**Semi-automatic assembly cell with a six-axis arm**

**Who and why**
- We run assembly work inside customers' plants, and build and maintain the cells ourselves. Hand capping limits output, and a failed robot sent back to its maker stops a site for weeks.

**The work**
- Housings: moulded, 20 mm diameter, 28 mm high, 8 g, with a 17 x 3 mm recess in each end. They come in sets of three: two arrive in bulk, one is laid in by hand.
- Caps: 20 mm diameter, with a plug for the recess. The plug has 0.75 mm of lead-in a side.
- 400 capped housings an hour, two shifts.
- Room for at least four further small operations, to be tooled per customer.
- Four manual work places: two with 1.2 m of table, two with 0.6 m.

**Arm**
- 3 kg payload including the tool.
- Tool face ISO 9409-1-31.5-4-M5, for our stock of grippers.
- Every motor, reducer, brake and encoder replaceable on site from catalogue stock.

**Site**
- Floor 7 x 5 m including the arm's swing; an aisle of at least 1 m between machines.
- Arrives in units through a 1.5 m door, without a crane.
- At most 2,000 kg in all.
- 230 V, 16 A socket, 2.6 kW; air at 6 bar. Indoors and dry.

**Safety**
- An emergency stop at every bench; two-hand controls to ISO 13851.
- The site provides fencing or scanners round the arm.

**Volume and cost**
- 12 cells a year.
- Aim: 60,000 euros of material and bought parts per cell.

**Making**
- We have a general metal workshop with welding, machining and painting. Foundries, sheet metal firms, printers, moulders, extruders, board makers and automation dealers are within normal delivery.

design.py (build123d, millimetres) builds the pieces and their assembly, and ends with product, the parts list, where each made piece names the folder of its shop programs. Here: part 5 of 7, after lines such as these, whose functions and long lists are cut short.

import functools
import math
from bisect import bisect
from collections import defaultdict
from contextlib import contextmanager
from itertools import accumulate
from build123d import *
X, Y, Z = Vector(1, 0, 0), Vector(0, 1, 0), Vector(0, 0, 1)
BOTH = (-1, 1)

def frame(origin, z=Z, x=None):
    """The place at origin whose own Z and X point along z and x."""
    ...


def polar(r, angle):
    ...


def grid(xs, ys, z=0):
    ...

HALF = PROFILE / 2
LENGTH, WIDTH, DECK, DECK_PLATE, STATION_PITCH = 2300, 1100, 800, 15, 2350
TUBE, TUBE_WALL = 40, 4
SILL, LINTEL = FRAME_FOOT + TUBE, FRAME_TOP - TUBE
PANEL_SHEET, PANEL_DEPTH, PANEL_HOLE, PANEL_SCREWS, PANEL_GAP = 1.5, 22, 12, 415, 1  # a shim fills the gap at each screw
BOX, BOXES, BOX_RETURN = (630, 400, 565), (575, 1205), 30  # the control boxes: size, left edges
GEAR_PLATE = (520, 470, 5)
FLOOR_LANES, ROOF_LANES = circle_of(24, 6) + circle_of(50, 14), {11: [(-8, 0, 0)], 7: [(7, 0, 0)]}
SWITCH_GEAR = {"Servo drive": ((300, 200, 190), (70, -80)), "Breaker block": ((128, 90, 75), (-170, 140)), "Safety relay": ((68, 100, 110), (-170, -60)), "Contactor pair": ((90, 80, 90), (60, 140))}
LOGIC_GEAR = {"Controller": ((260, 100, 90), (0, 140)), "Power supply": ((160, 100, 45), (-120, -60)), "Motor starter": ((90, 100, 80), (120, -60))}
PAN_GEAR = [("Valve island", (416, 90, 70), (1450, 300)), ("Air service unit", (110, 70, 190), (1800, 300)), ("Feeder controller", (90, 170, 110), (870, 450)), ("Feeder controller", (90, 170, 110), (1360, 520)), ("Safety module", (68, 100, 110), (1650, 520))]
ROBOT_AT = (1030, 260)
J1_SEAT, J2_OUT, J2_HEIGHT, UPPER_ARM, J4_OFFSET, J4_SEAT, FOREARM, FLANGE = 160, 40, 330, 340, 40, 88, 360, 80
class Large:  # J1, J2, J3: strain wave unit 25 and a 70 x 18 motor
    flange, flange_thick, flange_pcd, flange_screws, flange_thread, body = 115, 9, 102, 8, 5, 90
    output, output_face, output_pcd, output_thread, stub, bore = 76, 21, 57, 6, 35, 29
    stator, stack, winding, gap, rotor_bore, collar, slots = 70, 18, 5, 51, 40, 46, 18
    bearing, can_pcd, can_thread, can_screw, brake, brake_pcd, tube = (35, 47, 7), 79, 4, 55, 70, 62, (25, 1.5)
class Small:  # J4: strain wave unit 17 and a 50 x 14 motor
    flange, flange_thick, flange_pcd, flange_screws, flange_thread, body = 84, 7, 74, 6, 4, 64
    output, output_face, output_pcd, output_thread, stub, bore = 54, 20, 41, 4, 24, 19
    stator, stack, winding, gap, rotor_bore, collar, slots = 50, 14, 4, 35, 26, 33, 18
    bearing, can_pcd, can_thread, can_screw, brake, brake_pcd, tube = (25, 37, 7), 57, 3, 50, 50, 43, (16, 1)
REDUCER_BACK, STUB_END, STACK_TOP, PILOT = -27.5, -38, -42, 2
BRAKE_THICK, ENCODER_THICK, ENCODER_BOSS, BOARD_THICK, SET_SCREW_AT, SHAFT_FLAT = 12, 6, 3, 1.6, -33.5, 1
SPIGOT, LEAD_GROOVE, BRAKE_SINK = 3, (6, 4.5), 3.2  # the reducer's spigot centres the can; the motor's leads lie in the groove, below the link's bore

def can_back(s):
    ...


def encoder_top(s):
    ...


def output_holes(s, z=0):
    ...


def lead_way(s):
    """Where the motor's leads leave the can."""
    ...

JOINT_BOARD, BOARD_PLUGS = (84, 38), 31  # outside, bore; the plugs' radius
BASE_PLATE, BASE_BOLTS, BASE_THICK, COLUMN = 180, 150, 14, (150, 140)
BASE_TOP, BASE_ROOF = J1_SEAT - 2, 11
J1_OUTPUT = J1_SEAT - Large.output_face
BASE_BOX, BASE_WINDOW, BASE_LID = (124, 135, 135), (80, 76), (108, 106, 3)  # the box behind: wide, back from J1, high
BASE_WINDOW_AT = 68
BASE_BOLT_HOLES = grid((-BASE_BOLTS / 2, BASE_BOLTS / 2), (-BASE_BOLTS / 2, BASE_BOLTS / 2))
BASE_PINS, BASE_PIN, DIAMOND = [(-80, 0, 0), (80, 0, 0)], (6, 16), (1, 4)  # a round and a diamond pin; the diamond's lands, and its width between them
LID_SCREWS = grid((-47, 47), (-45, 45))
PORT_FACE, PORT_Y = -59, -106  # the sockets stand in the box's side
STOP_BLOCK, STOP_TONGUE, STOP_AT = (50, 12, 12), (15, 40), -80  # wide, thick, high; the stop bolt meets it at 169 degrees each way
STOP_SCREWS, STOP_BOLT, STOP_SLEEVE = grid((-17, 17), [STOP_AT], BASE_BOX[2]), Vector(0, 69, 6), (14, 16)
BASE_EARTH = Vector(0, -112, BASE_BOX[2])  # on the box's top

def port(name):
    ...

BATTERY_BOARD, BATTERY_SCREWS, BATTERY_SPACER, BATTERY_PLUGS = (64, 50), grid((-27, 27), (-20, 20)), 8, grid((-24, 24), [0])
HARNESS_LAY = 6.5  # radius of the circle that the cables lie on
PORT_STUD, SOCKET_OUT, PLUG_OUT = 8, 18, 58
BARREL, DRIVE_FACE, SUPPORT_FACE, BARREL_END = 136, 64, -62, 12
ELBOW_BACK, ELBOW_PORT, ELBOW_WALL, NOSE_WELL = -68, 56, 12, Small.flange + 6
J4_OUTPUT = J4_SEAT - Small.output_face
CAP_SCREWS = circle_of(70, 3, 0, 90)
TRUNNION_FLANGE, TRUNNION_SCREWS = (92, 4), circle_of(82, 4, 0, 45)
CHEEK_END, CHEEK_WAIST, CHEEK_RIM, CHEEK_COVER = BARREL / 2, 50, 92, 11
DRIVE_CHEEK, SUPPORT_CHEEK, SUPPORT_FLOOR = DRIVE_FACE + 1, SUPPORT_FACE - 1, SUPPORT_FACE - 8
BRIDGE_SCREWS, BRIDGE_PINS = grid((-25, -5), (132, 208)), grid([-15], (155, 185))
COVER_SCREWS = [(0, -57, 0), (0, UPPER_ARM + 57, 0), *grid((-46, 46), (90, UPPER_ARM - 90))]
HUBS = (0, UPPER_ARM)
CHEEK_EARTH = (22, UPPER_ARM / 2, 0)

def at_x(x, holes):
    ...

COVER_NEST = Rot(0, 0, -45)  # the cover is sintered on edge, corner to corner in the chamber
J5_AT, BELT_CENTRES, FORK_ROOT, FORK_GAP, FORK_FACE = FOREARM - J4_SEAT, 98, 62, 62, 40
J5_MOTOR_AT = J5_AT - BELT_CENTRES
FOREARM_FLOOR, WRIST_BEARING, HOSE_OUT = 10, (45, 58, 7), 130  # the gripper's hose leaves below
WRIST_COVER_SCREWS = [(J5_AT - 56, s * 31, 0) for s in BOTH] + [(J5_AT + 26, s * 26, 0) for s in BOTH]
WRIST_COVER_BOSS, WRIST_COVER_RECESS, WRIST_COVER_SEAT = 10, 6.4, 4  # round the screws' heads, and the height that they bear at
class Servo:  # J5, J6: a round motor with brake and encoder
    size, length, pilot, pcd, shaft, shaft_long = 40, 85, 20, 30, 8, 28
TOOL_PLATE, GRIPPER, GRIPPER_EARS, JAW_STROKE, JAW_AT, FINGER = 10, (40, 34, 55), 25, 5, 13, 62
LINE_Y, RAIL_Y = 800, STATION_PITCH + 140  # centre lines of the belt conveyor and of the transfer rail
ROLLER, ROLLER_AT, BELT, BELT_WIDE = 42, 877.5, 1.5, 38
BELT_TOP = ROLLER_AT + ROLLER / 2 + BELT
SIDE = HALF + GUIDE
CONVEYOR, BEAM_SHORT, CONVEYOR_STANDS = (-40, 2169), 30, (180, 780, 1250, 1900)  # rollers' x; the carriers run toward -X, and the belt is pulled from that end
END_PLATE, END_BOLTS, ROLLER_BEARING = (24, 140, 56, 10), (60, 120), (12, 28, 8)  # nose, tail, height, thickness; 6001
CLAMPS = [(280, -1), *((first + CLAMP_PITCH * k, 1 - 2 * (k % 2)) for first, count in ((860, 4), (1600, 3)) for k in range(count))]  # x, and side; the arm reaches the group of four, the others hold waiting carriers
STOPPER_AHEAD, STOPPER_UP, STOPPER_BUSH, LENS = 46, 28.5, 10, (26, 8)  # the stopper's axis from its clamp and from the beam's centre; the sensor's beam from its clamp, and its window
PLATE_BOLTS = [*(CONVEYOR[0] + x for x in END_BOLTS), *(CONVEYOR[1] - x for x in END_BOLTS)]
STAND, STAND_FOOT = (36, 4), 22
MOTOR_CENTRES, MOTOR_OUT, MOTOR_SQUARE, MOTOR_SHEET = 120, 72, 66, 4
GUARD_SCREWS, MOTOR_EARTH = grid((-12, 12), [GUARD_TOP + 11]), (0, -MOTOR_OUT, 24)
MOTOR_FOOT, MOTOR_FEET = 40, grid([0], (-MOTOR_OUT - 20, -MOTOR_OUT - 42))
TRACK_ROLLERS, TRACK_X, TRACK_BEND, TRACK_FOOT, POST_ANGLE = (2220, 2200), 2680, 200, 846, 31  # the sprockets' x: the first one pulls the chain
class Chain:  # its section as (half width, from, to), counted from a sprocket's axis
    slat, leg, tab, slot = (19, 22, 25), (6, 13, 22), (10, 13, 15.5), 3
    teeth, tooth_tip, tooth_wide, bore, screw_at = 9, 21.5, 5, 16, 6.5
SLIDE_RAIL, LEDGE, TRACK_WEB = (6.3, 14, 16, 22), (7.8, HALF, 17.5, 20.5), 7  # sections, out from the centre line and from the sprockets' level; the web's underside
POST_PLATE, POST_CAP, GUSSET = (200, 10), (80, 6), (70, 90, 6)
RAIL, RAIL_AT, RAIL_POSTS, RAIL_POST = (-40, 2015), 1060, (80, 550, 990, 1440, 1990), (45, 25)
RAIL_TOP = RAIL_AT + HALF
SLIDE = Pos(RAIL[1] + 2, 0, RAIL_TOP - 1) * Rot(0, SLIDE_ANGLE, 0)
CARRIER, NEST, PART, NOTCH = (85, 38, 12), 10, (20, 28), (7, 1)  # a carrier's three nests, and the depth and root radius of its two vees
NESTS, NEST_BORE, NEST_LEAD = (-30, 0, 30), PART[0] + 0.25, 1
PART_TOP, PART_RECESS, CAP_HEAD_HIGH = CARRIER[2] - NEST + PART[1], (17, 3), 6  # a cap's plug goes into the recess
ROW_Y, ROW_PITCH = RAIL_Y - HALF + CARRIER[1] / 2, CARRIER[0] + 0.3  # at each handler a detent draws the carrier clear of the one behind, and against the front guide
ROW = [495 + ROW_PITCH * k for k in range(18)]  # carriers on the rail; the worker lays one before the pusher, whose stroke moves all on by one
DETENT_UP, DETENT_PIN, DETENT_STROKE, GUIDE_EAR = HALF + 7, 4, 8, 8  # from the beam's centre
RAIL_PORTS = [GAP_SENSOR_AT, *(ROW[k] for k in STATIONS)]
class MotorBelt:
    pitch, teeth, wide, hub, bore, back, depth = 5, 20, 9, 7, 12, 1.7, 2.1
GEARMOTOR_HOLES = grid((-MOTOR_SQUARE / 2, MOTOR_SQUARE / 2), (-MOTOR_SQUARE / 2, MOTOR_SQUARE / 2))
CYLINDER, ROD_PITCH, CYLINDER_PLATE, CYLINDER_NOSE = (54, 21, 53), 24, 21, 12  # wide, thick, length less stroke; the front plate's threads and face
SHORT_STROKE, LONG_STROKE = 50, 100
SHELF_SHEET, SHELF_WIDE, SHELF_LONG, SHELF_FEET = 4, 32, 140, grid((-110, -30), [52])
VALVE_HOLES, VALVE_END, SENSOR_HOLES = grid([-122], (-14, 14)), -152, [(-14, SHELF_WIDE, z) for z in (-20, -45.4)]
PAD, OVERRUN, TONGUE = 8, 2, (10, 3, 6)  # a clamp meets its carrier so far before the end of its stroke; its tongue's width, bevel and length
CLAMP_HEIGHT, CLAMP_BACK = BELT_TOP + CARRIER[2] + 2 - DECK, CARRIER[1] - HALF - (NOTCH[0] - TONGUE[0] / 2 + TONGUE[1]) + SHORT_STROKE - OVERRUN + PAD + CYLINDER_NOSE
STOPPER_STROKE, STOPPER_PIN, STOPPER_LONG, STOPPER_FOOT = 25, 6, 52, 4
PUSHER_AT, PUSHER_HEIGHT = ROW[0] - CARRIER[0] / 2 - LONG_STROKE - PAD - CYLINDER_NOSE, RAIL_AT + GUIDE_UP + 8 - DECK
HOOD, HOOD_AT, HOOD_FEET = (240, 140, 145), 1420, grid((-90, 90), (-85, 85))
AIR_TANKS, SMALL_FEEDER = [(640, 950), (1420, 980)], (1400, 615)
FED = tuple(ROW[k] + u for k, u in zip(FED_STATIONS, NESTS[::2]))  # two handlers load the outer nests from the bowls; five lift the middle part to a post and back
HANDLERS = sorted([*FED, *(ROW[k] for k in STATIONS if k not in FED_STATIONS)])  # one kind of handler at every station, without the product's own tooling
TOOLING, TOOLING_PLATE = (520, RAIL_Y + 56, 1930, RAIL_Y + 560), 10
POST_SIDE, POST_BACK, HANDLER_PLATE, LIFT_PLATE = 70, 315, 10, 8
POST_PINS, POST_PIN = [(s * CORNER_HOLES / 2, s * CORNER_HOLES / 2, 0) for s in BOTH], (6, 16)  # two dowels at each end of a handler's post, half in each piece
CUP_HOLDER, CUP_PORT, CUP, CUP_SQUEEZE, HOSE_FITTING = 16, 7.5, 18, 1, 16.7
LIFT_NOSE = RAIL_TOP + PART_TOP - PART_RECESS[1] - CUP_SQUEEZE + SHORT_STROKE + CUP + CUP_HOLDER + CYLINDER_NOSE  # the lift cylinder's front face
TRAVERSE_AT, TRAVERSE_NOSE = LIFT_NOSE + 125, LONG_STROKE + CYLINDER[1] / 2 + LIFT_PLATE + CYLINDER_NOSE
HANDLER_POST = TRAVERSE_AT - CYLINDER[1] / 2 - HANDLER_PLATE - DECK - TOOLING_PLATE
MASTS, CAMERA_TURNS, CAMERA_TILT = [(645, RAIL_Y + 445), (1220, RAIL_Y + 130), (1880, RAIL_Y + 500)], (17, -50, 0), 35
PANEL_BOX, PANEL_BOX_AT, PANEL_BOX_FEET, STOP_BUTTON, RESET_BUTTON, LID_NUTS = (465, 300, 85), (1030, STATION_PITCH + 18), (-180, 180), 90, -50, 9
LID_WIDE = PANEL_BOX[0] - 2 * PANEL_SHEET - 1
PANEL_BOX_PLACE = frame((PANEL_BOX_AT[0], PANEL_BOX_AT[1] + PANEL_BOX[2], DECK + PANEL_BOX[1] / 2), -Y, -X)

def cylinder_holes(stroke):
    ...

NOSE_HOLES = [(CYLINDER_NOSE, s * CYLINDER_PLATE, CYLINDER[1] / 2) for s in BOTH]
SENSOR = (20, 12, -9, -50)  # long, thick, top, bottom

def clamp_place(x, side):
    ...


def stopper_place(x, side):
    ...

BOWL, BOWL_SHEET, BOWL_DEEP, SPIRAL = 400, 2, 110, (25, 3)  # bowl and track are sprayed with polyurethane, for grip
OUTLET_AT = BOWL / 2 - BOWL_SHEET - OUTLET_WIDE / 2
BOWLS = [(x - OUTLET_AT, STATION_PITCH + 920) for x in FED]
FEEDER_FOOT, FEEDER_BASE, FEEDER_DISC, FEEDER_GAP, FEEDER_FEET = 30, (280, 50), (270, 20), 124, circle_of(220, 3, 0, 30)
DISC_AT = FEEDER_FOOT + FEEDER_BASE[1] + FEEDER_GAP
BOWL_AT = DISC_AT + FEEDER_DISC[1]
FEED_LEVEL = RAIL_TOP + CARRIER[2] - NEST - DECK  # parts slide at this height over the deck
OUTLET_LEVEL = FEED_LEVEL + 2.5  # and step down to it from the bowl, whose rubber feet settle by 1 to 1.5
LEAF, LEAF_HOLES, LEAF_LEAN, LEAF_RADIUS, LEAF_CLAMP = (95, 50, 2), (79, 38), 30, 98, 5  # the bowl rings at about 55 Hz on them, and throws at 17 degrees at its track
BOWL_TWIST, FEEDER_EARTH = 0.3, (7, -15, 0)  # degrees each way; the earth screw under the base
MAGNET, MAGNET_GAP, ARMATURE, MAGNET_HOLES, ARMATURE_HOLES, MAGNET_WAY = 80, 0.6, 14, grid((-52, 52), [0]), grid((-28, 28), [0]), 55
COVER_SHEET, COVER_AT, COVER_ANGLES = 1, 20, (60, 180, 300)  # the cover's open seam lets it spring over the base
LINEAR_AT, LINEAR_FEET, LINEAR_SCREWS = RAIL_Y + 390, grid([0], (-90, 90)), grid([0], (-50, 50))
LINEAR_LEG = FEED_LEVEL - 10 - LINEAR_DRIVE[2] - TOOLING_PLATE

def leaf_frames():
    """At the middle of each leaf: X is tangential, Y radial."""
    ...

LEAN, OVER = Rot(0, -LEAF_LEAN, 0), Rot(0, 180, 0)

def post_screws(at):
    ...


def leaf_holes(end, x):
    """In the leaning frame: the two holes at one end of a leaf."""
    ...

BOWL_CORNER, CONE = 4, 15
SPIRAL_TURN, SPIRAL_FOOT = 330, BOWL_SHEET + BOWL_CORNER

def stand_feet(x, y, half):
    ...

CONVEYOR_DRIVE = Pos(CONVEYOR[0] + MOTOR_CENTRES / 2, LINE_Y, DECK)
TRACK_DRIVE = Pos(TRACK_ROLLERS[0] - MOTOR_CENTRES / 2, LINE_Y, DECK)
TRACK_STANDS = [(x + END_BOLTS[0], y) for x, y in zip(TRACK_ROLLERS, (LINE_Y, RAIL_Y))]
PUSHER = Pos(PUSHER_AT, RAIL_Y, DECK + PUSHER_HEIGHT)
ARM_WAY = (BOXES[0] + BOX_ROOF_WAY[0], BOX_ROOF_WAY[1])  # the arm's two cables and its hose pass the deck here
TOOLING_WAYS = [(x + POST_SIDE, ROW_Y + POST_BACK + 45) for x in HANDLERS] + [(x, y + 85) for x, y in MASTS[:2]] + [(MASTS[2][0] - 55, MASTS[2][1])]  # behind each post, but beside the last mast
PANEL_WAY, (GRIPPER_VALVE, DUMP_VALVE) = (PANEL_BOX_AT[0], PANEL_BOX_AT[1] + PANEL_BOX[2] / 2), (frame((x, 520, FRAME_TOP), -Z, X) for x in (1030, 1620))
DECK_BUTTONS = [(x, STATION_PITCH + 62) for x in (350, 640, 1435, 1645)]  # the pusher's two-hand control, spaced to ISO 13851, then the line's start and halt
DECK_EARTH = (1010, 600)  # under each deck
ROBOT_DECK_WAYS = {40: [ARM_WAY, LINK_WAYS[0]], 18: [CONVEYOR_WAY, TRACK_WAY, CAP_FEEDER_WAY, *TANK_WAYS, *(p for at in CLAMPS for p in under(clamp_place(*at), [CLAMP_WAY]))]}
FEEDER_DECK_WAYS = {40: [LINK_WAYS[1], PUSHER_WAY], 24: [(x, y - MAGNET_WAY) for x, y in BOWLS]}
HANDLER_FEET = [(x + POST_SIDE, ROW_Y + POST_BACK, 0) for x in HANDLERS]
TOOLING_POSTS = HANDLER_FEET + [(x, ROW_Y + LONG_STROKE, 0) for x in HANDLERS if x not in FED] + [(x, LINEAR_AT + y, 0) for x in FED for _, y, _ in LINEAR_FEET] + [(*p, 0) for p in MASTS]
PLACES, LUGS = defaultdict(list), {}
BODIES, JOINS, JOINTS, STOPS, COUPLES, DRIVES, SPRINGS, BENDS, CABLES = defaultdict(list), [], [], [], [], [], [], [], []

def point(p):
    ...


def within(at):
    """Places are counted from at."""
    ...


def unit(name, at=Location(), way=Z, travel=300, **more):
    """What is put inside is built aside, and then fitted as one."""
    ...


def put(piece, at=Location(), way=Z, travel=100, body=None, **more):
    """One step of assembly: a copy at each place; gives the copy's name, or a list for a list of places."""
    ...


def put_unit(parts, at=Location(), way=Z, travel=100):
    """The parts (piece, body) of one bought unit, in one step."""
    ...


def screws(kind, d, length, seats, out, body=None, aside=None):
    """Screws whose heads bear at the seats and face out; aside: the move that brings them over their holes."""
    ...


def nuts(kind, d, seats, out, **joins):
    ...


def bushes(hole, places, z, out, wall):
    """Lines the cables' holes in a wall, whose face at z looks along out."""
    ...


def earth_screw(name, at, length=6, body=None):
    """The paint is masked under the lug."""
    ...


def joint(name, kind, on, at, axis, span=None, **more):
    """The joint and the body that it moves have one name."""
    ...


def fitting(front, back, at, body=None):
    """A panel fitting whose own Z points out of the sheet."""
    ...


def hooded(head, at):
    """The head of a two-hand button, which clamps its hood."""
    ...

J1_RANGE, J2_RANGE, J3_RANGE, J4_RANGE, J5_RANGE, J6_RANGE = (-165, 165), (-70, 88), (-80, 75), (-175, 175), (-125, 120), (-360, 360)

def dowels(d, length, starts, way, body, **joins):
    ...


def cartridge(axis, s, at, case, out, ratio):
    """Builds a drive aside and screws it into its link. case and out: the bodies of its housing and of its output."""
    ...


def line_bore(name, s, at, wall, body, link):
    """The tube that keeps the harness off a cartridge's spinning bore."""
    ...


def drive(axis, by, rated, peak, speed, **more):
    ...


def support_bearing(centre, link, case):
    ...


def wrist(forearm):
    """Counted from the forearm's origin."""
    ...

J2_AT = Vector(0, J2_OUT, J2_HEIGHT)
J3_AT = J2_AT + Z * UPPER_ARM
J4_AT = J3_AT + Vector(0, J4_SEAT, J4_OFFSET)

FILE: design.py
def robot():
    with unit("arm", Pos(*ROBOT_AT, DECK), Z, 100):
        joint("J1", "hinge", "frame", (0, 0, J1_SEAT), Z, J1_RANGE)
        joint("J2", "hinge", "J1", J2_AT, -X, J2_RANGE)
        joint("J3", "hinge", "J2", J3_AT, -X, J3_RANGE)
        joint("J4", "hinge", "J3", J4_AT, Y, J4_RANGE)
        turret = put("Turret", (0, 0, J1_SEAT), body="J1")  # the J1 cartridge and its board come out of it downward, with the arm lifted off its base
        drive("J1", cartridge("J1", Large, frame((0, 0, J1_SEAT), -Z, X), "J1", "frame", -100), 87, 204, 148, brake=True)
        with unit("pinned arm base", way=-Z, travel=40):
            base = put("Arm base")
            round_at, diamond_at = (Vector(p) + Z * (BASE_PIN[1] / 2) for p in BASE_PINS)
            dowels(*BASE_PIN, [round_at], -Z, None, press=base)
            put("Diamond pin", frame(diamond_at, -Z, X), -Z, BASE_PIN[1], press=base)
        screws("Cap", 6, 20, output_holes(Large, J1_OUTPUT - BASE_ROOF), -Z)
        line_bore("J1", Large, frame((0, 0, J1_SEAT), -Z, X), BASE_ROOF, None, base)
        put("Stop block", (0, STOP_AT, BASE_BOX[2]), Z, 30)
        screws("Cap", 6, 20, [Vector(p) + Z * STOP_BLOCK[2] for p in STOP_SCREWS], Z)
        with within(frame(STOP_BOLT + Z * J1_SEAT, Y)):
            put("Stop sleeve", travel=20, body="J1")
            screws("Cap", 8, 30, [(0, 0, STOP_SLEEVE[1])], Z, "J1")
        earth_screw("arm base", frame(BASE_EARTH, Z, -X))
        for name, piece in (("air", "Air union"), ("signal", "Signal socket"), ("power", "Power socket")):
            put(piece, port(name), -X, 20)
        put_unit([("Release button body", None), ("Release button cap", None)], port("release"), -X, 20)
        with unit("base lid", frame((0, -BASE_BOX[1], BASE_WINDOW_AT), -Y, X), -Y, 50):
            put("Base lid")
            put("Standoff", [frame(p, -Z) for p in BATTERY_SCREWS], -Z, 20)
            screws("Button", 3, 6, [(x, y, BASE_LID[2]) for x, y, _ in BATTERY_SCREWS], Z)
            put("Battery board", frame((0, 0, -BATTERY_SPACER), -Z, -X), -Z, 20)
            screws("Button", 3, 6, [(x, y, -BATTERY_SPACER - BOARD_THICK) for x, y, _ in BATTERY_SCREWS], -Z)
        screws("Button", 4, 10, [(x, -BASE_BOX[1] - BASE_LID[2], BASE_WINDOW_AT + z) for x, z, _ in LID_SCREWS], -Y)
        drive("J2", cartridge("J2", Large, frame(J2_AT + X * DRIVE_FACE, X, Y), "J1", "J2", 100), 87, 204, 148, brake=True)
        rings = [support_bearing(J2_AT, turret, "J1")]
        cheek = put("Drive cheek", J2_AT, X, 150, "J2")
        hub_screws = lambda centre: screws("Cap", 6, 16, [centre + p for p in at_x(CHEEK_RIM, output_holes(Large))], X, "J2")
        hub_screws(J2_AT)
        with unit("elbow and forearm", way=-X, travel=150):
            with unit("forearm", Pos(J4_AT)):
                forearm = put("Forearm", body="J4")
                drive("J4", cartridge("J4", Small, frame((0, 0, 0), -Y, X), "J4", "J3", -80), 22, 43, 222, brake=True)
                wrist(forearm)
                for s, cover in zip(BOTH, ("Wrist cover", "Belt cover")):
                    put(cover, frame(X * s * FORK_FACE, X * s, Y), X * s, 40, "J4")
                    screws("Button", 3, 10, at_x(s * (FORK_FACE + WRIST_COVER_SEAT), WRIST_COVER_SCREWS), X * s, "J4")
            elbow = put("Elbow", J3_AT, -Y, 40, "J3")
            screws("Cap", 4, 20, [J3_AT + (x, J4_OUTPUT - ELBOW_WALL, J4_OFFSET + z) for x, z, _ in output_holes(Small)], -Y, "J3")
            line_bore("J4", Small, frame(J4_AT, -Y, X), ELBOW_WALL, "J3", elbow)
            drive("J3", cartridge("J3", Large, frame(J3_AT + X * DRIVE_FACE, X, Y), "J3", "J2", 100), 87, 204, 222, brake=True)
            rings.append(support_bearing(J3_AT, elbow, "J3"))
            with within(frame(J3_AT + (0, ELBOW_BACK, J4_OFFSET), -Y, X)):
                put("Elbow cap", body="J3")
                screws("Button", 4, 10, [(x, y, 4) for x, y, _ in CAP_SCREWS], Z, "J3")
        hub_screws(J3_AT)
        with within(Pos(J2_AT)):
            dowels(6, 12, at_x(SUPPORT_CHEEK + 7, BRIDGE_PINS), -X, "J2", press=cheek)
            put("Support cheek", way=-X, travel=40, body="J2")
            screws("Cap", 6, 16, at_x(SUPPORT_FLOOR, BRIDGE_SCREWS), -X, "J2")
            earth_screw("upper arm", frame(at_x(SUPPORT_FLOOR, [CHEEK_EARTH])[0], -X, -Z), 8, "J2")
            for hub, inner in zip(HUBS, rings):
                put("Trunnion", frame((SUPPORT_FLOOR, 0, hub), X, Y), -X, 50, "J2", glue=inner)
                screws("Cap", 4, 10, [(SUPPORT_FLOOR - TRUNNION_FLANGE[1], y, hub + z) for y, z, _ in TRUNNION_SCREWS], -X, "J2")
            for s in BOTH:
                put("Cheek cover", frame(X * s * CHEEK_RIM, X * s, Y * s) * COVER_NEST.inverse(), X * s, 30, "J2")
                screws("Button", 4, 10, at_x(s * (CHEEK_RIM + 4), COVER_SCREWS), X * s, "J2")
    with within(Pos(*ROBOT_AT, DECK)):
        for s in BOTH:
            screws("Cap", 10, 25, [(x, y, BASE_THICK - 1) for x, y, _ in BASE_BOLT_HOLES if x * s > 0], Z, aside=X * s * 60)
        for name in ("signal", "power"):
            put(f"{name.capitalize()} plug", port(name), -X, 20)


def station_valve(length, piece="Station valve"):
    put(piece)
    screws("Cap", 4, length, [(x, y, 21) for x, y, _ in VALVE_HOLES], Z)


def robot_deck_posts(plate):
    """Counted from the deck's top; these are screwed on from below."""
    for hole, ways in ROBOT_DECK_WAYS.items():
        bushes(hole, ways, 0, Z, plate)
    put("Air tank", [(*p, 0) for p in AIR_TANKS])
    nest, chute = put_unit([("Cap feeder drive", None), ("Cap feeder bowl", None)], Pos(*SMALL_FEEDER))
    screws("Cap", 8, 30, [(*p, -DECK_PLATE) for p in (*AIR_TANKS, SMALL_FEEDER)], -Z)
    for at, piece in ((GRIPPER_VALVE, "Station valve"), (DUMP_VALVE, "Dump valve")):
        with within(Pos(0, 0, -DECK) * at):
            station_valve(30, piece)
    earth_screw("robot deck", frame((*DECK_EARTH, -DECK_PLATE), -Z, -Y), 8)
    return [nest, chute, chute]


def feeder_deck_posts(plate):
    earth_screw("feeder deck", frame((*DECK_EARTH, -DECK_PLATE), -Z, X), 8)
    with within(Pos(0, -STATION_PITCH)):
        for hole, ways in FEEDER_DECK_WAYS.items():
            bushes(hole, ways, 0, Z, plate)
        bushes(24, [PANEL_WAY], -DECK_PLATE, -Z, plate)
        bushes(24, TOOLING_WAYS, TOOLING_PLATE, Z, put("Tooling plate"))
        up = lambda places: [(p[0], p[1], TOOLING_PLATE) for p in places]
        for k, foot in enumerate(up(HANDLER_FEET)):
            with unit(f"handler post {k + 1}", Pos(foot), Z, 30):
                column = put("Handler post")
                for z, way in ((POST_PIN[1] / 2, -Z), (HANDLER_POST - POST_PIN[1] / 2, Z)):
                    dowels(*POST_PIN, [(x, y, z) for x, y, _ in POST_PINS], way, None, press=column)
        put("Handler post", up(MASTS))
        put("Nest post", up([(x, ROW_Y + LONG_STROKE) for x in HANDLERS if x not in FED]))
        put("Linear leg", up([(x, LINEAR_AT + y) for x in FED for _, y, _ in LINEAR_FEET]))
        screws("Cap", 8, 40, [(x, y, -DECK_PLATE) for x, y, _ in TOOLING_POSTS], -Z)
        put("Rail post", [(x, RAIL_Y + SIDE, 0) for x in RAIL_POSTS])
        screws("Cap", 8, 30, [(x, RAIL_Y + SIDE + RAIL_POST[1] / 2, -DECK_PLATE) for x in RAIL_POSTS], -Z)
        for at in DECK_BUTTONS[:2]:
            hooded("Deck button head", Pos(*at))
            put("Deck button contacts", Pos(*at), -Z, 30)
        for at in DECK_BUTTONS[2:]:
            fitting("Deck button head", "Deck button contacts", Pos(*at))


def through_bolts(places, half, length, out):
    """Across a line whose centre is at the places; the heads face out."""
    screws("Cap", 6, length, [Vector(p) + out * half for p in places], out)
    nuts("Lock", 6, [Vector(p) - out * half for p in places], -out)


def roller_end(name, piece, plate, centre, inward):
    """A roller, or a shaft with its sprocket, between two end plates; gives what the belt lies on."""
    with unit(f"{name} shaft", frame(centre, -Y, Z), -inward, 60):
        wheel = drum = put(piece, body=name)
        if piece.endswith("shaft"):
            wheel = put("Track sprocket", way=-Z, travel=50, body=name)
            screws("Set", 4, 5, [(Chain.bore / 2 + 4, 0, Chain.screw_at)], X, name)
    for s in BOTH:
        with unit(f"{name} plate {s + 2}", frame(centre + Y * s * SIDE, -Y * s, inward), Y * s, 50):
            seat = put(plate)
            inner, outer = put_unit([("Roller bearing inner", name), ("Roller bearing outer", None)], Pos(0, 0, -ROLLER_BEARING[2]), Z, 20)
        JOINS.extend([[outer, seat, "press"], [inner, drum, "press"]])
    joint(name, "hinge", "frame", centre, Y)
    return wheel


def stands(x, y, half):
    for s in BOTH:
        put("Conveyor stand", frame((x, y + s * half, DECK), Z, X * s), Y * s, 20)


def belt_drive(name, at, side, guard):
    """The geared motor, at that end of its bracket, and the toothed belt to the roller at the other end."""
    high, spin, wheels = ROLLER_AT - DECK, f"{name} motor", []
    with within(at):
        seat = lambda x: frame((x * MOTOR_CENTRES / 2, -MOTOR_OUT, high), Y, Z)

        def fit_pulley(x, body, way):
            with unit(f"{body} pulley", seat(x) * Pos(0, 0, 7), way, 25):
                wheels.append(put("Motor pulley", body=body))
                screws("Set", 3, 10, [(MotorBelt.bore / 2 + 9, 0, MotorBelt.hub / 2)], X, body)
        fit_pulley(-side, name, -Y)
        with unit(f"{name} drive", way=-Y, travel=40):
            put("Motor bracket")
            with within(seat(side)):
                motor = put_unit([("Gearmotor case", None), ("Gearmotor shaft", spin)], way=-Z, travel=40)
                screws("Button", 5, 12, [(x, y, MOTOR_SHEET) for x, y, _ in GEARMOTOR_HOLES], Z)
            fit_pulley(side, spin, Y)
            earth_screw(name, frame(MOTOR_EARTH, -Y, X * side))
        screws("Cap", 6, 16, [(x, y, MOTOR_SHEET) for x, y, _ in MOTOR_FEET], Z)
        belt = put("Motor belt", frame((-MOTOR_CENTRES / 2, 8 + MotorBelt.hub + MotorBelt.wide / 2 - MOTOR_OUT, high), Y, X), None, in_place="wound")  # endless, and laid on slack
        put(guard, travel=130)
        screws("Button", 4, 6, [(x, MOTOR_SHEET + PANEL_SHEET - MOTOR_OUT, high + z) for x, z, _ in GUARD_SCREWS], Y)
        joint(spin, "hinge", "frame", seat(side).position, Y)
    COUPLES.append({"follows": spin, "drive": name, "between": wheels[::-1], "belt": belt})
    drive(name, motor, 2.5, 4, 430)


def load_carrier(x, y, z, surface, nests, capped=False):
    carrier = put("Carrier", (x, y, z), Z, 20, rests=surface)
    parts = put("Workpiece", [(x + u, y, z + CARRIER[2] - NEST) for u in nests], Z, 15, rests=carrier)
    for u, part in zip(nests, parts if capped else ()):
        put("Workpiece cap", (x + u, y, z + PART_TOP - PART_RECESS[1]), Z, 10, rests=part)
    WAITING[x, y] = parts[0]
    return carrier


def held_y(side):
    """A clamp presses its carrier against the far guide."""
    return LINE_Y - side * (HALF - CARRIER[1] / 2)


HELD = {}  # the carriers at the conveyor's clamps
WAITING = {}  # the parts that the cups come down on, by place
CAPPING = CLAMPS[4]  # the arm caps the parts at this clamp and the three after it


def stopper(name, x, side):
    with within(stopper_place(x, side)):
        parts = put_unit([("Stopper body", None), ("Stopper pin", name)], way=-X, travel=40)
        joint(name, "slide", "frame", (0, 0, 0), -X, (0, STOPPER_STROKE))
    drive(name, parts, 15, 20, 250)
    through_bolts([(x - STOPPER_AHEAD, LINE_Y + side * STOPPER_FOOT / 2, ROLLER_AT)], SIDE + STOPPER_FOOT / 2, 60, Y * side)


def belt_conveyor():
    plates, start = SIDE + END_PLATE[3], CONVEYOR[0] + BEAM_SHORT
    with unit("belt conveyor"):
        put("Conveyor beam", frame((start, LINE_Y, ROLLER_AT), X, Y))
        put("Conveyor guide", [frame((0, LINE_Y + y, ROLLER_AT), -Y, X) for y in (-HALF, SIDE)], Z, 70)
        drums = [roller_end(name, piece, "Conveyor end plate", Vector(x, LINE_Y, ROLLER_AT), way) for name, piece, x, way in (("conveyor idler", "Idler roller", CONVEYOR[1], -X), ("conveyor", "Drive roller", CONVEYOR[0], X))]
        through_bolts([(x, LINE_Y, ROLLER_AT) for x in PLATE_BOLTS], plates, 75, -Y)
        belt = put("Conveyor belt", frame((CONVEYOR[0], LINE_Y, ROLLER_AT), Y, X), None, in_place="wound")  # laid round both rollers, and spliced there
        for k, at in enumerate(CLAMPS):
            stopper(f"stopper {k + 1}", *at)
        for x in CONVEYOR_STANDS:
            stands(x, LINE_Y, SIDE)
        through_bolts([(x, LINE_Y, ROLLER_AT) for x in CONVEYOR_STANDS], SIDE + STAND[1], 65, -Y)
    COUPLES.append({"follows": "conveyor idler", "drive": "conveyor", "between": drums, "belt": belt})
    screws("Cap", 6, 16, [(u, v, DECK + STAND[1]) for x in CONVEYOR_STANDS for u, v, _ in stand_feet(x, LINE_Y, SIDE)], Z)
    belt_drive("conveyor", CONVEYOR_DRIVE, 1, "Conveyor belt guard")
    for k, (x, side) in enumerate(CLAMPS):
        HELD[f"clamp {k + 1}"] = load_carrier(x, held_y(side), BELT_TOP, belt, NESTS, x == CLAMPS[0][0])


def curved_track():
    plates, runs = SIDE + END_PLATE[3], [(0, 0, z) for z in (0, -LEDGE[2] - LEDGE[3])]
    with unit("curved track"):
        inner = put("Inner track side")
        bolts = [frame((x + u, y, ROLLER_AT), Y) for x, y in zip(TRACK_ROLLERS, (LINE_Y, RAIL_Y)) for u in END_BOLTS]
        put("Track spacer", bolts, -Z, 40, weld=inner)  # each is centred by a bolt, and tacked at its flanks
        ledges = {"Inner": put("Inner track ledge", runs, X, 60, weld=inner)}
        bed = put("Track bed", way=X, travel=60, weld=inner)
        with unit("outer track side", way=X, travel=60):
            outer = put("Outer track side", weld=bed)
            ledges["Outer"] = put("Outer track ledge", runs, -X, 60, weld=outer)
        with unit("track post", Pos(Vector(TRACK_X - TRACK_BEND, LINE_Y + TRACK_BEND) + polar(TRACK_BEND, POST_ANGLE - 90)), -Z, 30):
            plate = put("Post plate")
            column = put("Track post", (0, 0, POST_PLATE[1]), weld=plate)
            put("Post gusset", [Rot(0, 0, 90 * k) * Pos(TUBE / 2, 0, POST_PLATE[1]) for k in range(4)], weld=[plate, column])
            cap = put("Post cap", (0, 0, TRACK_FOOT - POST_CAP[1]), weld=column)
        JOINS.extend([cap, side, "weld"] for side in (inner, outer))
        cheeks = [put("Slide side", (0, RAIL_Y + y), weld=side) for y, side in ((-SIDE, inner), (HALF, outer))]
        put("Slide bed", Pos(0, RAIL_Y) * SLIDE, weld=cheeks)
        for word, pair in ledges.items():
            for run, ledge in zip(runs, pair):
                put(f"{word} slide rail", run, None, in_place="threaded", clamp=ledge)
        ends = (("track idler", "Idler shaft", TRACK_ROLLERS[1], RAIL_Y), ("track", "Sprocket shaft", TRACK_ROLLERS[0], LINE_Y))
        sprockets = [roller_end(name, piece, "Track end plate", Vector(x, y, ROLLER_AT), X) for name, piece, x, y in ends]
        for x, y in TRACK_STANDS:
            stands(x, y, plates)
        through_bolts([(x + END_BOLTS[1], y, ROLLER_AT) for _, _, x, y in ends], plates, 75, -Y)
        through_bolts([(x, y, ROLLER_AT) for x, y in TRACK_STANDS], plates + STAND[1], 85, -Y)
        belt = put("Track belt", way=None, in_place="threaded")  # drawn in open along the slide rails, and closed with a pin at the idler
    COUPLES.append({"follows": "track idler", "drive": "track", "between": sprockets, "belt": belt, "crossed": True})  # the two bends turn the chain round, so that its sprockets turn opposite ways
    screws("Cap", 6, 16, [(x, y, DECK + STAND[1]) for at in TRACK_STANDS for x, y, _ in stand_feet(*at, plates)], Z)
    belt_drive("track", TRACK_DRIVE, -1, "Track belt guard")


def cylinder(name, stroke, on, length):
    """Screws a cylinder onto z = 0 of the present frame; length: of its screws."""
    size = "Short" if stroke == SHORT_STROKE else "Long"
    parts = put_unit([(f"{size} cylinder body", on), (f"{size} cylinder rods", name)], way=Z, travel=30)
    screws("Cap", 4, length, [(x, y, CYLINDER[1]) for x, y, _ in cylinder_holes(stroke)], Z, on)
    joint(name, "slide", on or "frame", (0, 0, CYLINDER[1] / 2), X, (0, stroke - OVERRUN * (name in HELD)))  # a clamp with a carrier before it ends on the carrier
    drive(name, parts, 150, 200, 100 if name == "pusher" else 330)


def on_nose(piece, thick, length, body):
    name = put(piece, frame((CYLINDER_NOSE, 0, CYLINDER[1] / 2), X, Y), X, 20, body)
    screws("Button", 4, length, [Vector(p) + X * thick for p in NOSE_HOLES], X, body)
    return name


def clamp_station(name, at, way=Z):
    with unit(name, at, way):
        put("Clamp bracket")
        cylinder(name, SHORT_STROKE, None, 25)
        pad = on_nose("Clamp pad", PAD, 16, name)
        station_valve(25)
        put("Carrier sensor", way=-Y, travel=20)
        screws("Cap", 3, 16, [Vector(p) - Y * SENSOR[1] for p in SENSOR_HOLES], -Y)
    if name in HELD:
        STOPS.append({"joint": name, "at": SHORT_STROKE - OVERRUN, "between": [pad, HELD[name]]})
    with within(at):
        screws("Cap", 6, 12, [(x, y, SHELF_SHEET - CLAMP_HEIGHT) for x, y, _ in SHELF_FEET], Z)


def robot_stations():
    for k, at in enumerate(CLAMPS):
        clamp_station(f"clamp {k + 1}", clamp_place(*at))
    with within(Pos(HOOD_AT, LINE_Y, DECK)):
        put("Conveyor hood", travel=200)
        screws("Cap", 6, 12, [(x, y, PANEL_SHEET) for x, y, _ in HOOD_FEET], Z)


def bowl_feeder(name, at):
    base_top = FEEDER_FOOT + FEEDER_BASE[1]
    with within(Pos(*at, DECK)):
        put("Feeder foot", FEEDER_FEET, Z, 20)
        with unit(f"{name} base", Pos(0, 0, FEEDER_FOOT)):
            put("Feeder base")
            earth_screw(name, frame(FEEDER_EARTH, -Z, -Y), 8)
        screws("Cap", 8, 60, [(x, y, base_top) for x, y, _ in FEEDER_FEET], Z)
        solenoid = put_unit([("Feeder magnet", None), ("Feeder armature", name)], Pos(0, 0, base_top))
        screws("Cap", 6, 20, [(x, y, base_top + 8) for x, y, _ in MAGNET_HOLES], Z)
        put("Leaf post", leaf_frames())
        screws("Cap", 6, 22, [(x, y, base_top + 12) for x, y, _ in post_screws(Location())], Z)
        with unit(f"{name} disc"):
            put("Feeder disc", (0, 0, DISC_AT), body=name)
            put("Leaf post", [leaf * OVER for leaf in leaf_frames()], -Z, 30, name)
            screws("Cap", 6, 25, [(x, y, DISC_AT - 12) for x, y, _ in post_screws(OVER)], -Z, name)
        screws("Cap", 6, 25, [(x, y, BOWL_AT - 7) for x, y, _ in ARMATURE_HOLES], Z, name)
        for leaf in leaf_frames():
            with within(leaf * LEAN):
                SPRINGS.append({"copy": put("Leaf spring", way=Y, travel=80), "from": ["frame", point(Z * -LEAF_HOLES[0] / 2)], "to": [name, point(Z * LEAF_HOLES[0] / 2)]})
            for end, body in ((Location(), None), (OVER, name)):
                with within(leaf * end * LEAN):
                    put("Leaf clamp", (0, 0, -LEAF_HOLES[0] / 2), Y, 80, body)
                    screws("Cap", 6, 16, leaf_holes(-1, LEAF[2] / 2 + LEAF_CLAMP), X, body, Y * 80)
        joint(name, "hinge", "frame", (0, 0, DISC_AT), Z, (-BOWL_TWIST, BOWL_TWIST))  # on its leaning leaves the bowl twists and lifts at once
        drive(name, solenoid, 8, 16, 100)
        put("Feeder cover", (0, 0, FEEDER_FOOT + COVER_AT), Z, 250)
        for a in COVER_ANGLES:
            screws("Button", 4, 8, [(*polar(FEEDER_BASE[0] / 2 + COVER_SHEET, a), FEEDER_FOOT + COVER_AT + 12)], Vector(polar(1, a)))
        with unit(f"{name} bowl"):
            bowl = put("Feeder bowl", (0, 0, BOWL_AT), body=name)
            put("Spiral ramp", Pos(0, 0, BOWL_AT + BOWL_SHEET) * Rot(0, 0, SPIRAL_TURN), Z, 130, name, weld=bowl)
            put("Spiral track", (0, 0, OUTLET_LEVEL - SPIRAL[1] / 2), Z, 130, name, weld=bowl)
            put("Bowl outlet", (OUTLET_AT, -0.5, OUTLET_LEVEL), Z, 60, name, weld=bowl)
        put("Bowl cone", (0, 0, BOWL_AT + BOWL_SHEET), Z, 130, name)
        screws("Cap", 12, 35, [(0, 0, BOWL_AT + BOWL_SHEET + CONE)], Z, name)


def feeders():
    for k, at in enumerate(BOWLS):
        bowl_feeder(f"feeder {k + 1}", at)
    for x in FED:
        foot = DECK + TOOLING_PLATE + LINEAR_LEG
        put_unit([("Linear drive base", None), ("Linear drive top", None)], Pos(x, LINEAR_AT, foot))
        screws("Cap", 8, 30, [(x, LINEAR_AT + y, foot + 12) for _, y, _ in LINEAR_FEET], Z)
        rail = put("Linear rail", (x, LINEAR_AT, DECK + FEED_LEVEL))
        screws("Cap", 4, 14, [(x, LINEAR_AT + y, DECK + FEED_LEVEL - 4.5) for _, y, _ in LINEAR_SCREWS], Z)
        WAITING[x, ROW_Y] = put("Workpiece", [(x, ROW_Y + LONG_STROKE + 21 * k, DECK + FEED_LEVEL) for k in range(3)], rests=rail)[0]


def handler(name, x):
    traverse, lift = f"{name} traverse", f"{name} lift"
    with unit(name):
        with within(frame((x, ROW_Y + TRAVERSE_NOSE, TRAVERSE_AT - CYLINDER[1] / 2), Z, -Y)):
            put("Handler plate")
            cylinder(traverse, LONG_STROKE, None, 30)
        with within(frame((x, ROW_Y + LONG_STROKE + CYLINDER[1] / 2, LIFT_NOSE), -Y, -Z)):
            put("Lift plate", body=traverse)
            screws("Cap", 4, 16, grid([LIFT_NOSE - TRAVERSE_AT], (-CYLINDER_PLATE, CYLINDER_PLATE)), Z, traverse)
            cylinder(lift, SHORT_STROKE, traverse, 28)
            on_nose("Cup holder", CUP_HOLDER, 25, lift)
            _, cup = put_unit([("Cup stem", lift), ("Suction cup", lift)], frame((CYLINDER_NOSE + CUP_HOLDER, 0, CYLINDER[1] / 2), X), X, 10)
            BENDS.append([cup, WAITING[x, ROW_Y]])
            put("Hose fitting", (CYLINDER_NOSE + CUP_PORT, 0, CYLINDER[1] / 2 + 10), Z, 10, lift)
    screws("Cap", 8, 30, [(x + POST_SIDE, ROW_Y + POST_BACK, TRAVERSE_AT - CYLINDER[1] / 2)], Z)


def panel_box():
    wide, high, deep = PANEL_BOX
    with unit("panel box", PANEL_BOX_PLACE, -Y, 100):
        box = put("Panel box")
        for kind, up in (("Stop", STOP_BUTTON), ("Reset", RESET_BUTTON)):
            fitting(f"{kind} button head", f"{kind} button contacts", frame((-wide / 2, -up, deep / 2 - 4), -X, Z))
    bushes(24, [PANEL_WAY], DECK + PANEL_SHEET, Z, box)
    with within(PANEL_BOX_PLACE):
        screws("Cap", 6, 12, [(x, high / 2 - PANEL_SHEET, deep / 2) for x in PANEL_BOX_FEET], -Y)
        with unit("panel box lid", frame((0, 0, deep), -Z, X), Z, 40):
            lid = put("Panel box lid")
            for s in BOTH:
                nuts("Clinch", 4, [(s * (LID_WIDE / 2 - PANEL_SHEET), 0, LID_NUTS)], -X * s, press=lid)
        for s in BOTH:
            screws("Button", 4, 6, [(s * wide / 2, 0, deep - LID_NUTS)], X * s)


def handlers():
    put("Rear rail guide", frame((0, RAIL_Y + SIDE, RAIL_AT), -Y, X))
    beam = put("Rail beam", frame((RAIL[0], RAIL_Y, RAIL_AT), X, Y))
    put("Front rail guide", frame((0, RAIL_Y - HALF, RAIL_AT), -Y, X))
    screws("Button", 6, 60, [(x, RAIL_Y - SIDE, RAIL_AT) for x in RAIL_POSTS], -Y)
    sensor, *detents = [frame((x, RAIL_Y + HALF, RAIL_AT + DETENT_UP), -Y, X) for x in RAIL_PORTS]
    put("Gap sensor", sensor, Y, 10)
    for at in detents:
        put_unit([("Detent body", None), ("Detent pin", None)], at, Y, 12)
    for x in ROW:
        load_carrier(x, ROW_Y, RAIL_TOP, beam, [0, *(u for u, fed in zip(NESTS[::2], FED) if x + u > fed)])
    with unit("pusher", PUSHER):
        put("Pusher bracket")
        cylinder("pusher", LONG_STROKE, None, 25)
        on_nose("Pusher pad", PAD, 16, "pusher")
    with within(PUSHER):
        screws("Cap", 6, 12, [(x, y, SHELF_SHEET - PUSHER_HEIGHT) for x, y, _ in SHELF_FEET], Z)
    put("Camera", [Pos(*p, DECK + TOOLING_PLATE + HANDLER_POST) * Rot(0, 0, turn) for p, turn in zip(MASTS, CAMERA_TURNS)], Z, 30)
    for k, x in enumerate(HANDLERS):
        handler(f"handler {k + 1}", x)
    panel_box()


# ================================================================ cables and hoses
POWER, SIGNAL, AIR, EARTH = "orange rubber", "black rubber", "blue plastic", "green and yellow plastic"
CABLE_BEND = 3.3  # radius in diameters


def on(body, *corners):
    return [(body or "frame", Vector(point(p))) for p in corners]


def cable(d, finish, *runs):
    """Lays a cable round the corners of the runs that on() gives."""
    marks = [mark for run in runs for mark in run]
    ways = [(b - a).normalized() for (_, a), (_, b) in zip(marks, marks[1:])]
    through = [(*marks[0], ways[0])]
    for (body, p), a, b in zip(marks[1:], ways, ways[1:]):
        reach = CABLE_BEND * d * math.tan(math.radians(a.get_angle(b)) / 2)
        through += [(body, p - a * reach, a), (body, p + b * reach, b)] if reach > 0.1 else [(body, p, a)]
    through.append((*marks[-1], ways[-1]))
    CABLES.append({"d": d, "finish": finish, "through": [[body, [round(v, 2) for v in p], [round(v, 4) for v in way]] for body, p, way in through]})


TERMINALS = {"Servo drive": 6, "Breaker block": 5, "Safety relay": 3, "Contactor pair": 2, "Controller": 5, "Power supply": 1, "Motor starter": 2, "Valve island": 26, "Air service unit": 3, "Feeder controller": 2, "Safety module": 3}
BUS_NODE, SUPPLY = 24, 25  # the valve island's last two terminals
STOP_CHAIN, SAFE_OUT, RELAY_SUPPLY, TWO_HAND = 0, 1, 2, 2  # the terminals of the safety relay and of the safety module
MOTOR_CORE, BUS, EARTH_CORE = 1.3, 3, 1.8  # in the arm: a loose ETFE core of 0.5 mm2; the bus; one core of 0.75 mm2


def motor_cores(*runs):
    """A motor's three phases, side by side."""
    for axis in (X, Y, Z):
        cable(MOTOR_CORE, POWER, [(body, p + (axis - (X + Y + Z) / 3) * MOTOR_CORE) for run in runs for body, p in run])


def terminal(piece, k, v=0, out=40, copy=0):
    """From the place v on terminal k of a piece of panel gear straight out."""
    wide, _, deep = {name: size for name, size, _ in PAN_GEAR}.get(piece) or {**SWITCH_GEAR, **LOGIC_GEAR}[piece][0]
    x = wide * ((k + 0.5) / TERMINALS[piece] - 0.5)
    return [("frame", (PLACES[piece][copy] * Pos(x, v, deep + z)).position) for z in (0, out)]


def lug(name, out):
    """From an earth lug or tab straight out."""
    body, end = LUGS[name]
    return [(body or "frame", (end * Pos(x, 0, 0)).position) for x in (0, out)]


def last(run):
    return run[-1][1]


def motor_end(s, at, body, *corners):
    """The way along the groove in a cartridge's can, and onto its motor's winding; corners: in the cartridge's frame."""
    mouth = lead_way(s)
    lying = mouth.X + LEAD_GROOVE[1] / 2
    with within(at):
        return on(body, *corners, (lying, 0, can_back(s) - 6), (lying, 0, mouth.Z + 2.5), (s.stator / 2 - 4, 0, STACK_TOP + s.winding + 1))


def can_lug(axis, at, *corners):
    """From the earth lug on a can; corners: in the cartridge's frame."""
    with within(at):
        return lug(f"{axis} can", 7) + on(LUGS[f"{axis} can"][0], *corners)


def board_plug(at, body, angle, *corners):
    """From a plug of a joint board; corners: in the cartridge's frame."""
    with within(at):
        return on(body, (*polar(BOARD_PLUGS, angle), encoder_top(Large) - ENCODER_THICK - ENCODER_BOSS - BOARD_THICK - 2), *corners)

def arm_harness():
    """From the base's sockets: the cores of six motors, an earth core from can to can, a bus from board to board, and the gripper's hose."""
    # Nothing grips the cores between the sockets and the turret, so the whole loop in the base takes the twist of J1; that of J4 spreads from the J3 trunnion to the wrist.
    # Each motor's cores end in a keyed in-line plug behind its can, and the wrist motors' in the forearm; these are not drawn
    back = encoder_top(Large) - ENCODER_THICK - ENCODER_BOSS
    j1, j2, j3, j4 = frame((0, 0, J1_SEAT), -Z, X), frame(J2_AT + X * DRIVE_FACE, X, Y), frame(J3_AT + X * DRIVE_FACE, X, Y), frame(J4_AT, -Y, X)
    over_j1, beside, cheek, under_cover = J1_SEAT - back + 16, SUPPORT_FACE + BARREL_END + 7, -CHEEK_RIM + 3, -FORK_FACE - 11

    def from_port(name, u=0, v=0, reach=24):
        with within(port(name)):
            return on(None, (u, v, -PORT_STUD), (u, v, -PORT_STUD - reach))

    def to_turret(start, x, y, low):
        return start + on(None, (x, y - 60, low), (x, y, low), (x, y, J1_SEAT)) + on("J1", (x, y, over_j1))

    def to_elbow(lane):
        y = J2_OUT + 4.6 * (lane - 2.5)
        return on("J1", (beside, y, J2_HEIGHT - 46), (beside, y, J2_HEIGHT)) + on("J2", (cheek, y, J2_HEIGHT), (cheek, y, J3_AT.Z)) + on("J3", (beside, y, J3_AT.Z))

    def to_forearm(lane, lay=3.7):
        x, z = polar(lay, 72 * lane)
        with within(Pos(J4_AT)):
            return on("J3", (beside, -62, z + 4), (x, -54, z), (x, 0, z)) + on("J4", (x, 106, z))

    with within(Pos(*ROBOT_AT, DECK)):
        starts = [to_turret(from_port("power", *polar(5, 60 * k), 40), *polar(HARNESS_LAY, 45 * k + 22.5), 12 + 3 * k) for k in range(6)]
        motor_cores(starts[0], motor_end(Large, j1, "J1", (48, 0, back - 16), (48, 0, back + 2)))
        motor_cores(starts[1], motor_end(Large, j2, "J1", (20, -48, -70), (42, -26, -98), (49, -4, -98)))
        motor_cores(starts[2], to_elbow(0), motor_end(Large, j3, "J3", (30, 40, -106), (48, 6, -104)))
        motor_cores(starts[3], to_elbow(1), to_forearm(0), motor_end(Small, j4, "J4", (30, 0, -106)))
        with within(Pos(J4_AT)):
            motor = [on("J4", (0, J5_MOTOR_AT - Servo.size / 2, z)) for z in (3, -3)]
            past = lambda z: on("J4", (under_cover, J5_AT, z)) + on("J5", (-Servo.size / 2, J5_AT, z))
            wrist_power = on("J4", (-12, J5_MOTOR_AT - 25, 3), (under_cover, J5_MOTOR_AT - 25, 3)) + past(3)
            wrist_signal = on("J4", (FORK_FACE - Servo.length, J5_MOTOR_AT, -3), (under_cover, J5_MOTOR_AT + 20, -3)) + past(-3)
            # Between forearm and gripper the hose is a coiled one, which gives J5 and J6 their range; it is drawn plain
            hose = on("J4", (0, HOSE_OUT, -10), (0, HOSE_OUT, -75), (0, J5_AT - 40, -130), (0, J5_AT + 90, -130)) + on("J6", (0, J5_AT + FLANGE + 30, -60), (0, J5_AT + FLANGE + 30, -GRIPPER[1] / 2))
        motor_cores(starts[4], to_elbow(2), to_forearm(1), motor[0])
        motor_cores(starts[5], to_elbow(3), to_forearm(2), wrist_power)
        cable(4, AIR, to_turret(from_port("air", reach=30), *polar(HARNESS_LAY, 337.5), 8), to_elbow(4), to_forearm(4), hose)

        behind = lambda axis, at: can_lug(axis, at, (47, 3, back + 8), (47, 3, back - 10))
        cheek_lug, y = lug("upper arm", 12), J2_OUT + CHEEK_EARTH[0] - 6
        cable(EARTH_CORE, EARTH, to_turret(from_port("power", reach=40), 0, 0, 30), behind("J1", j1)[::-1])
        cable(EARTH_CORE, EARTH, behind("J1", j1), on("J1", (0, J2_OUT + 45, J2_HEIGHT - 45)), behind("J2", j2)[::-1])
        cable(EARTH_CORE, EARTH, behind("J2", j2), on("J1", (beside, y, J2_HEIGHT)), on("J2", (cheek, y, J2_HEIGHT), (cheek, y, J2_HEIGHT + 100)), cheek_lug[::-1])
        cable(EARTH_CORE, EARTH, cheek_lug, on("J2", (cheek, y, last(cheek_lug).Z - DECK), (cheek, y, J3_AT.Z)), on("J3", (beside, y, J3_AT.Z)), behind("J3", j3)[::-1])
        cable(EARTH_CORE, EARTH, behind("J3", j3), on("J3", (beside, J2_OUT + 30, J3_AT.Z + 30)), to_forearm(0, 0), can_lug("J4", j4, (33, 3, -106))[::-1])

        face = BATTERY_SPACER + BOARD_THICK + 3 - BASE_BOX[1]
        plug_in, plug_out = ((x, face, BASE_WINDOW_AT) for x, _, _ in BATTERY_PLUGS)
        cable(BUS, SIGNAL, from_port("signal", reach=13), on(None, (plug_in[0], PORT_Y, BASE_WINDOW_AT), plug_in))
        for s in BOTH:
            cable(MOTOR_CORE, SIGNAL, from_port("release", 3 * s, 0, 10), from_port("signal", 5 * s, 0, 10)[::-1])
        x, y = polar(HARNESS_LAY, 292.5)
        rising = to_turret(on(None, plug_out, (plug_out[0], PORT_Y + 10, BASE_WINDOW_AT)), x, y, 34)
        cable(BUS, SIGNAL, rising, board_plug(j1, "J1", 60, (*polar(BOARD_PLUGS, 60), back - 16))[::-1])
        cable(BUS, SIGNAL, board_plug(j1, "J1", 180, (-BOARD_PLUGS - 8, -8, back - 18)), board_plug(j2, "J1", 240, (*polar(BOARD_PLUGS + 12, 240), back - 11))[::-1])
        cable(BUS, SIGNAL, board_plug(j2, "J1", 0, (BOARD_PLUGS - 12, 0, back - 13)), to_elbow(5)[2:-1], board_plug(j3, "J3", 0, (12, 0, back - 13))[::-1])
        with within(j4):
            plug = [on("J4", (s * 21, 0, encoder_top(Small) - ENCODER_THICK), (s * 21, 0, -120)) for s in BOTH]
        cable(BUS, SIGNAL, board_plug(j3, "J3", 120, (*polar(BOARD_PLUGS + 6, 110), back - 11)), to_forearm(3), plug[1][::-1])
        cable(BUS, SIGNAL, plug[0], motor[1])
        cable(BUS, SIGNAL, wrist_signal)


def arm_supply():
    """From the servo drive, the gripper's valve and the deck's earth lug to the arm's base."""
    (x, y), over_roof = ARM_WAY, LINTEL + 20

    def to_port(name, out, u, v=0):
        end = (Pos(*ROBOT_AT, DECK) * port(name) * Pos(0, 0, out)).position
        return on(None, (x + u, y + v, end.Z), end)
    for k, (name, finish, (way, [(u, _, _)])) in enumerate(zip(("power", "signal"), (POWER, SIGNAL), ROOF_LANES.items())):
        start = terminal("Servo drive", k, 40, BOX[1] - PANEL_SHEET - GEAR_PLATE[2] - SWITCH_GEAR["Servo drive"][0][2] - y)
        cable(way - 1, finish, start, on(None, (x + u, y, LINTEL - 100)), to_port(name, PLUG_OUT, u))
    with within(GRIPPER_VALVE):
        outlet = on(None, (-123, 22, 10), (-123, 60, 10))
    cable(4, AIR, outlet, on(None, (x, y + 11, over_roof)), to_port("air", SOCKET_OUT, 0, 11))
    strap = lug("arm base", 70)
    cable(3, EARTH, strap, on(None, (x, y - 11, last(strap).Z), (x, y - 11, over_roof), (DECK_EARTH[0], y + 60, over_roof)), lug("robot deck", 60)[::-1])
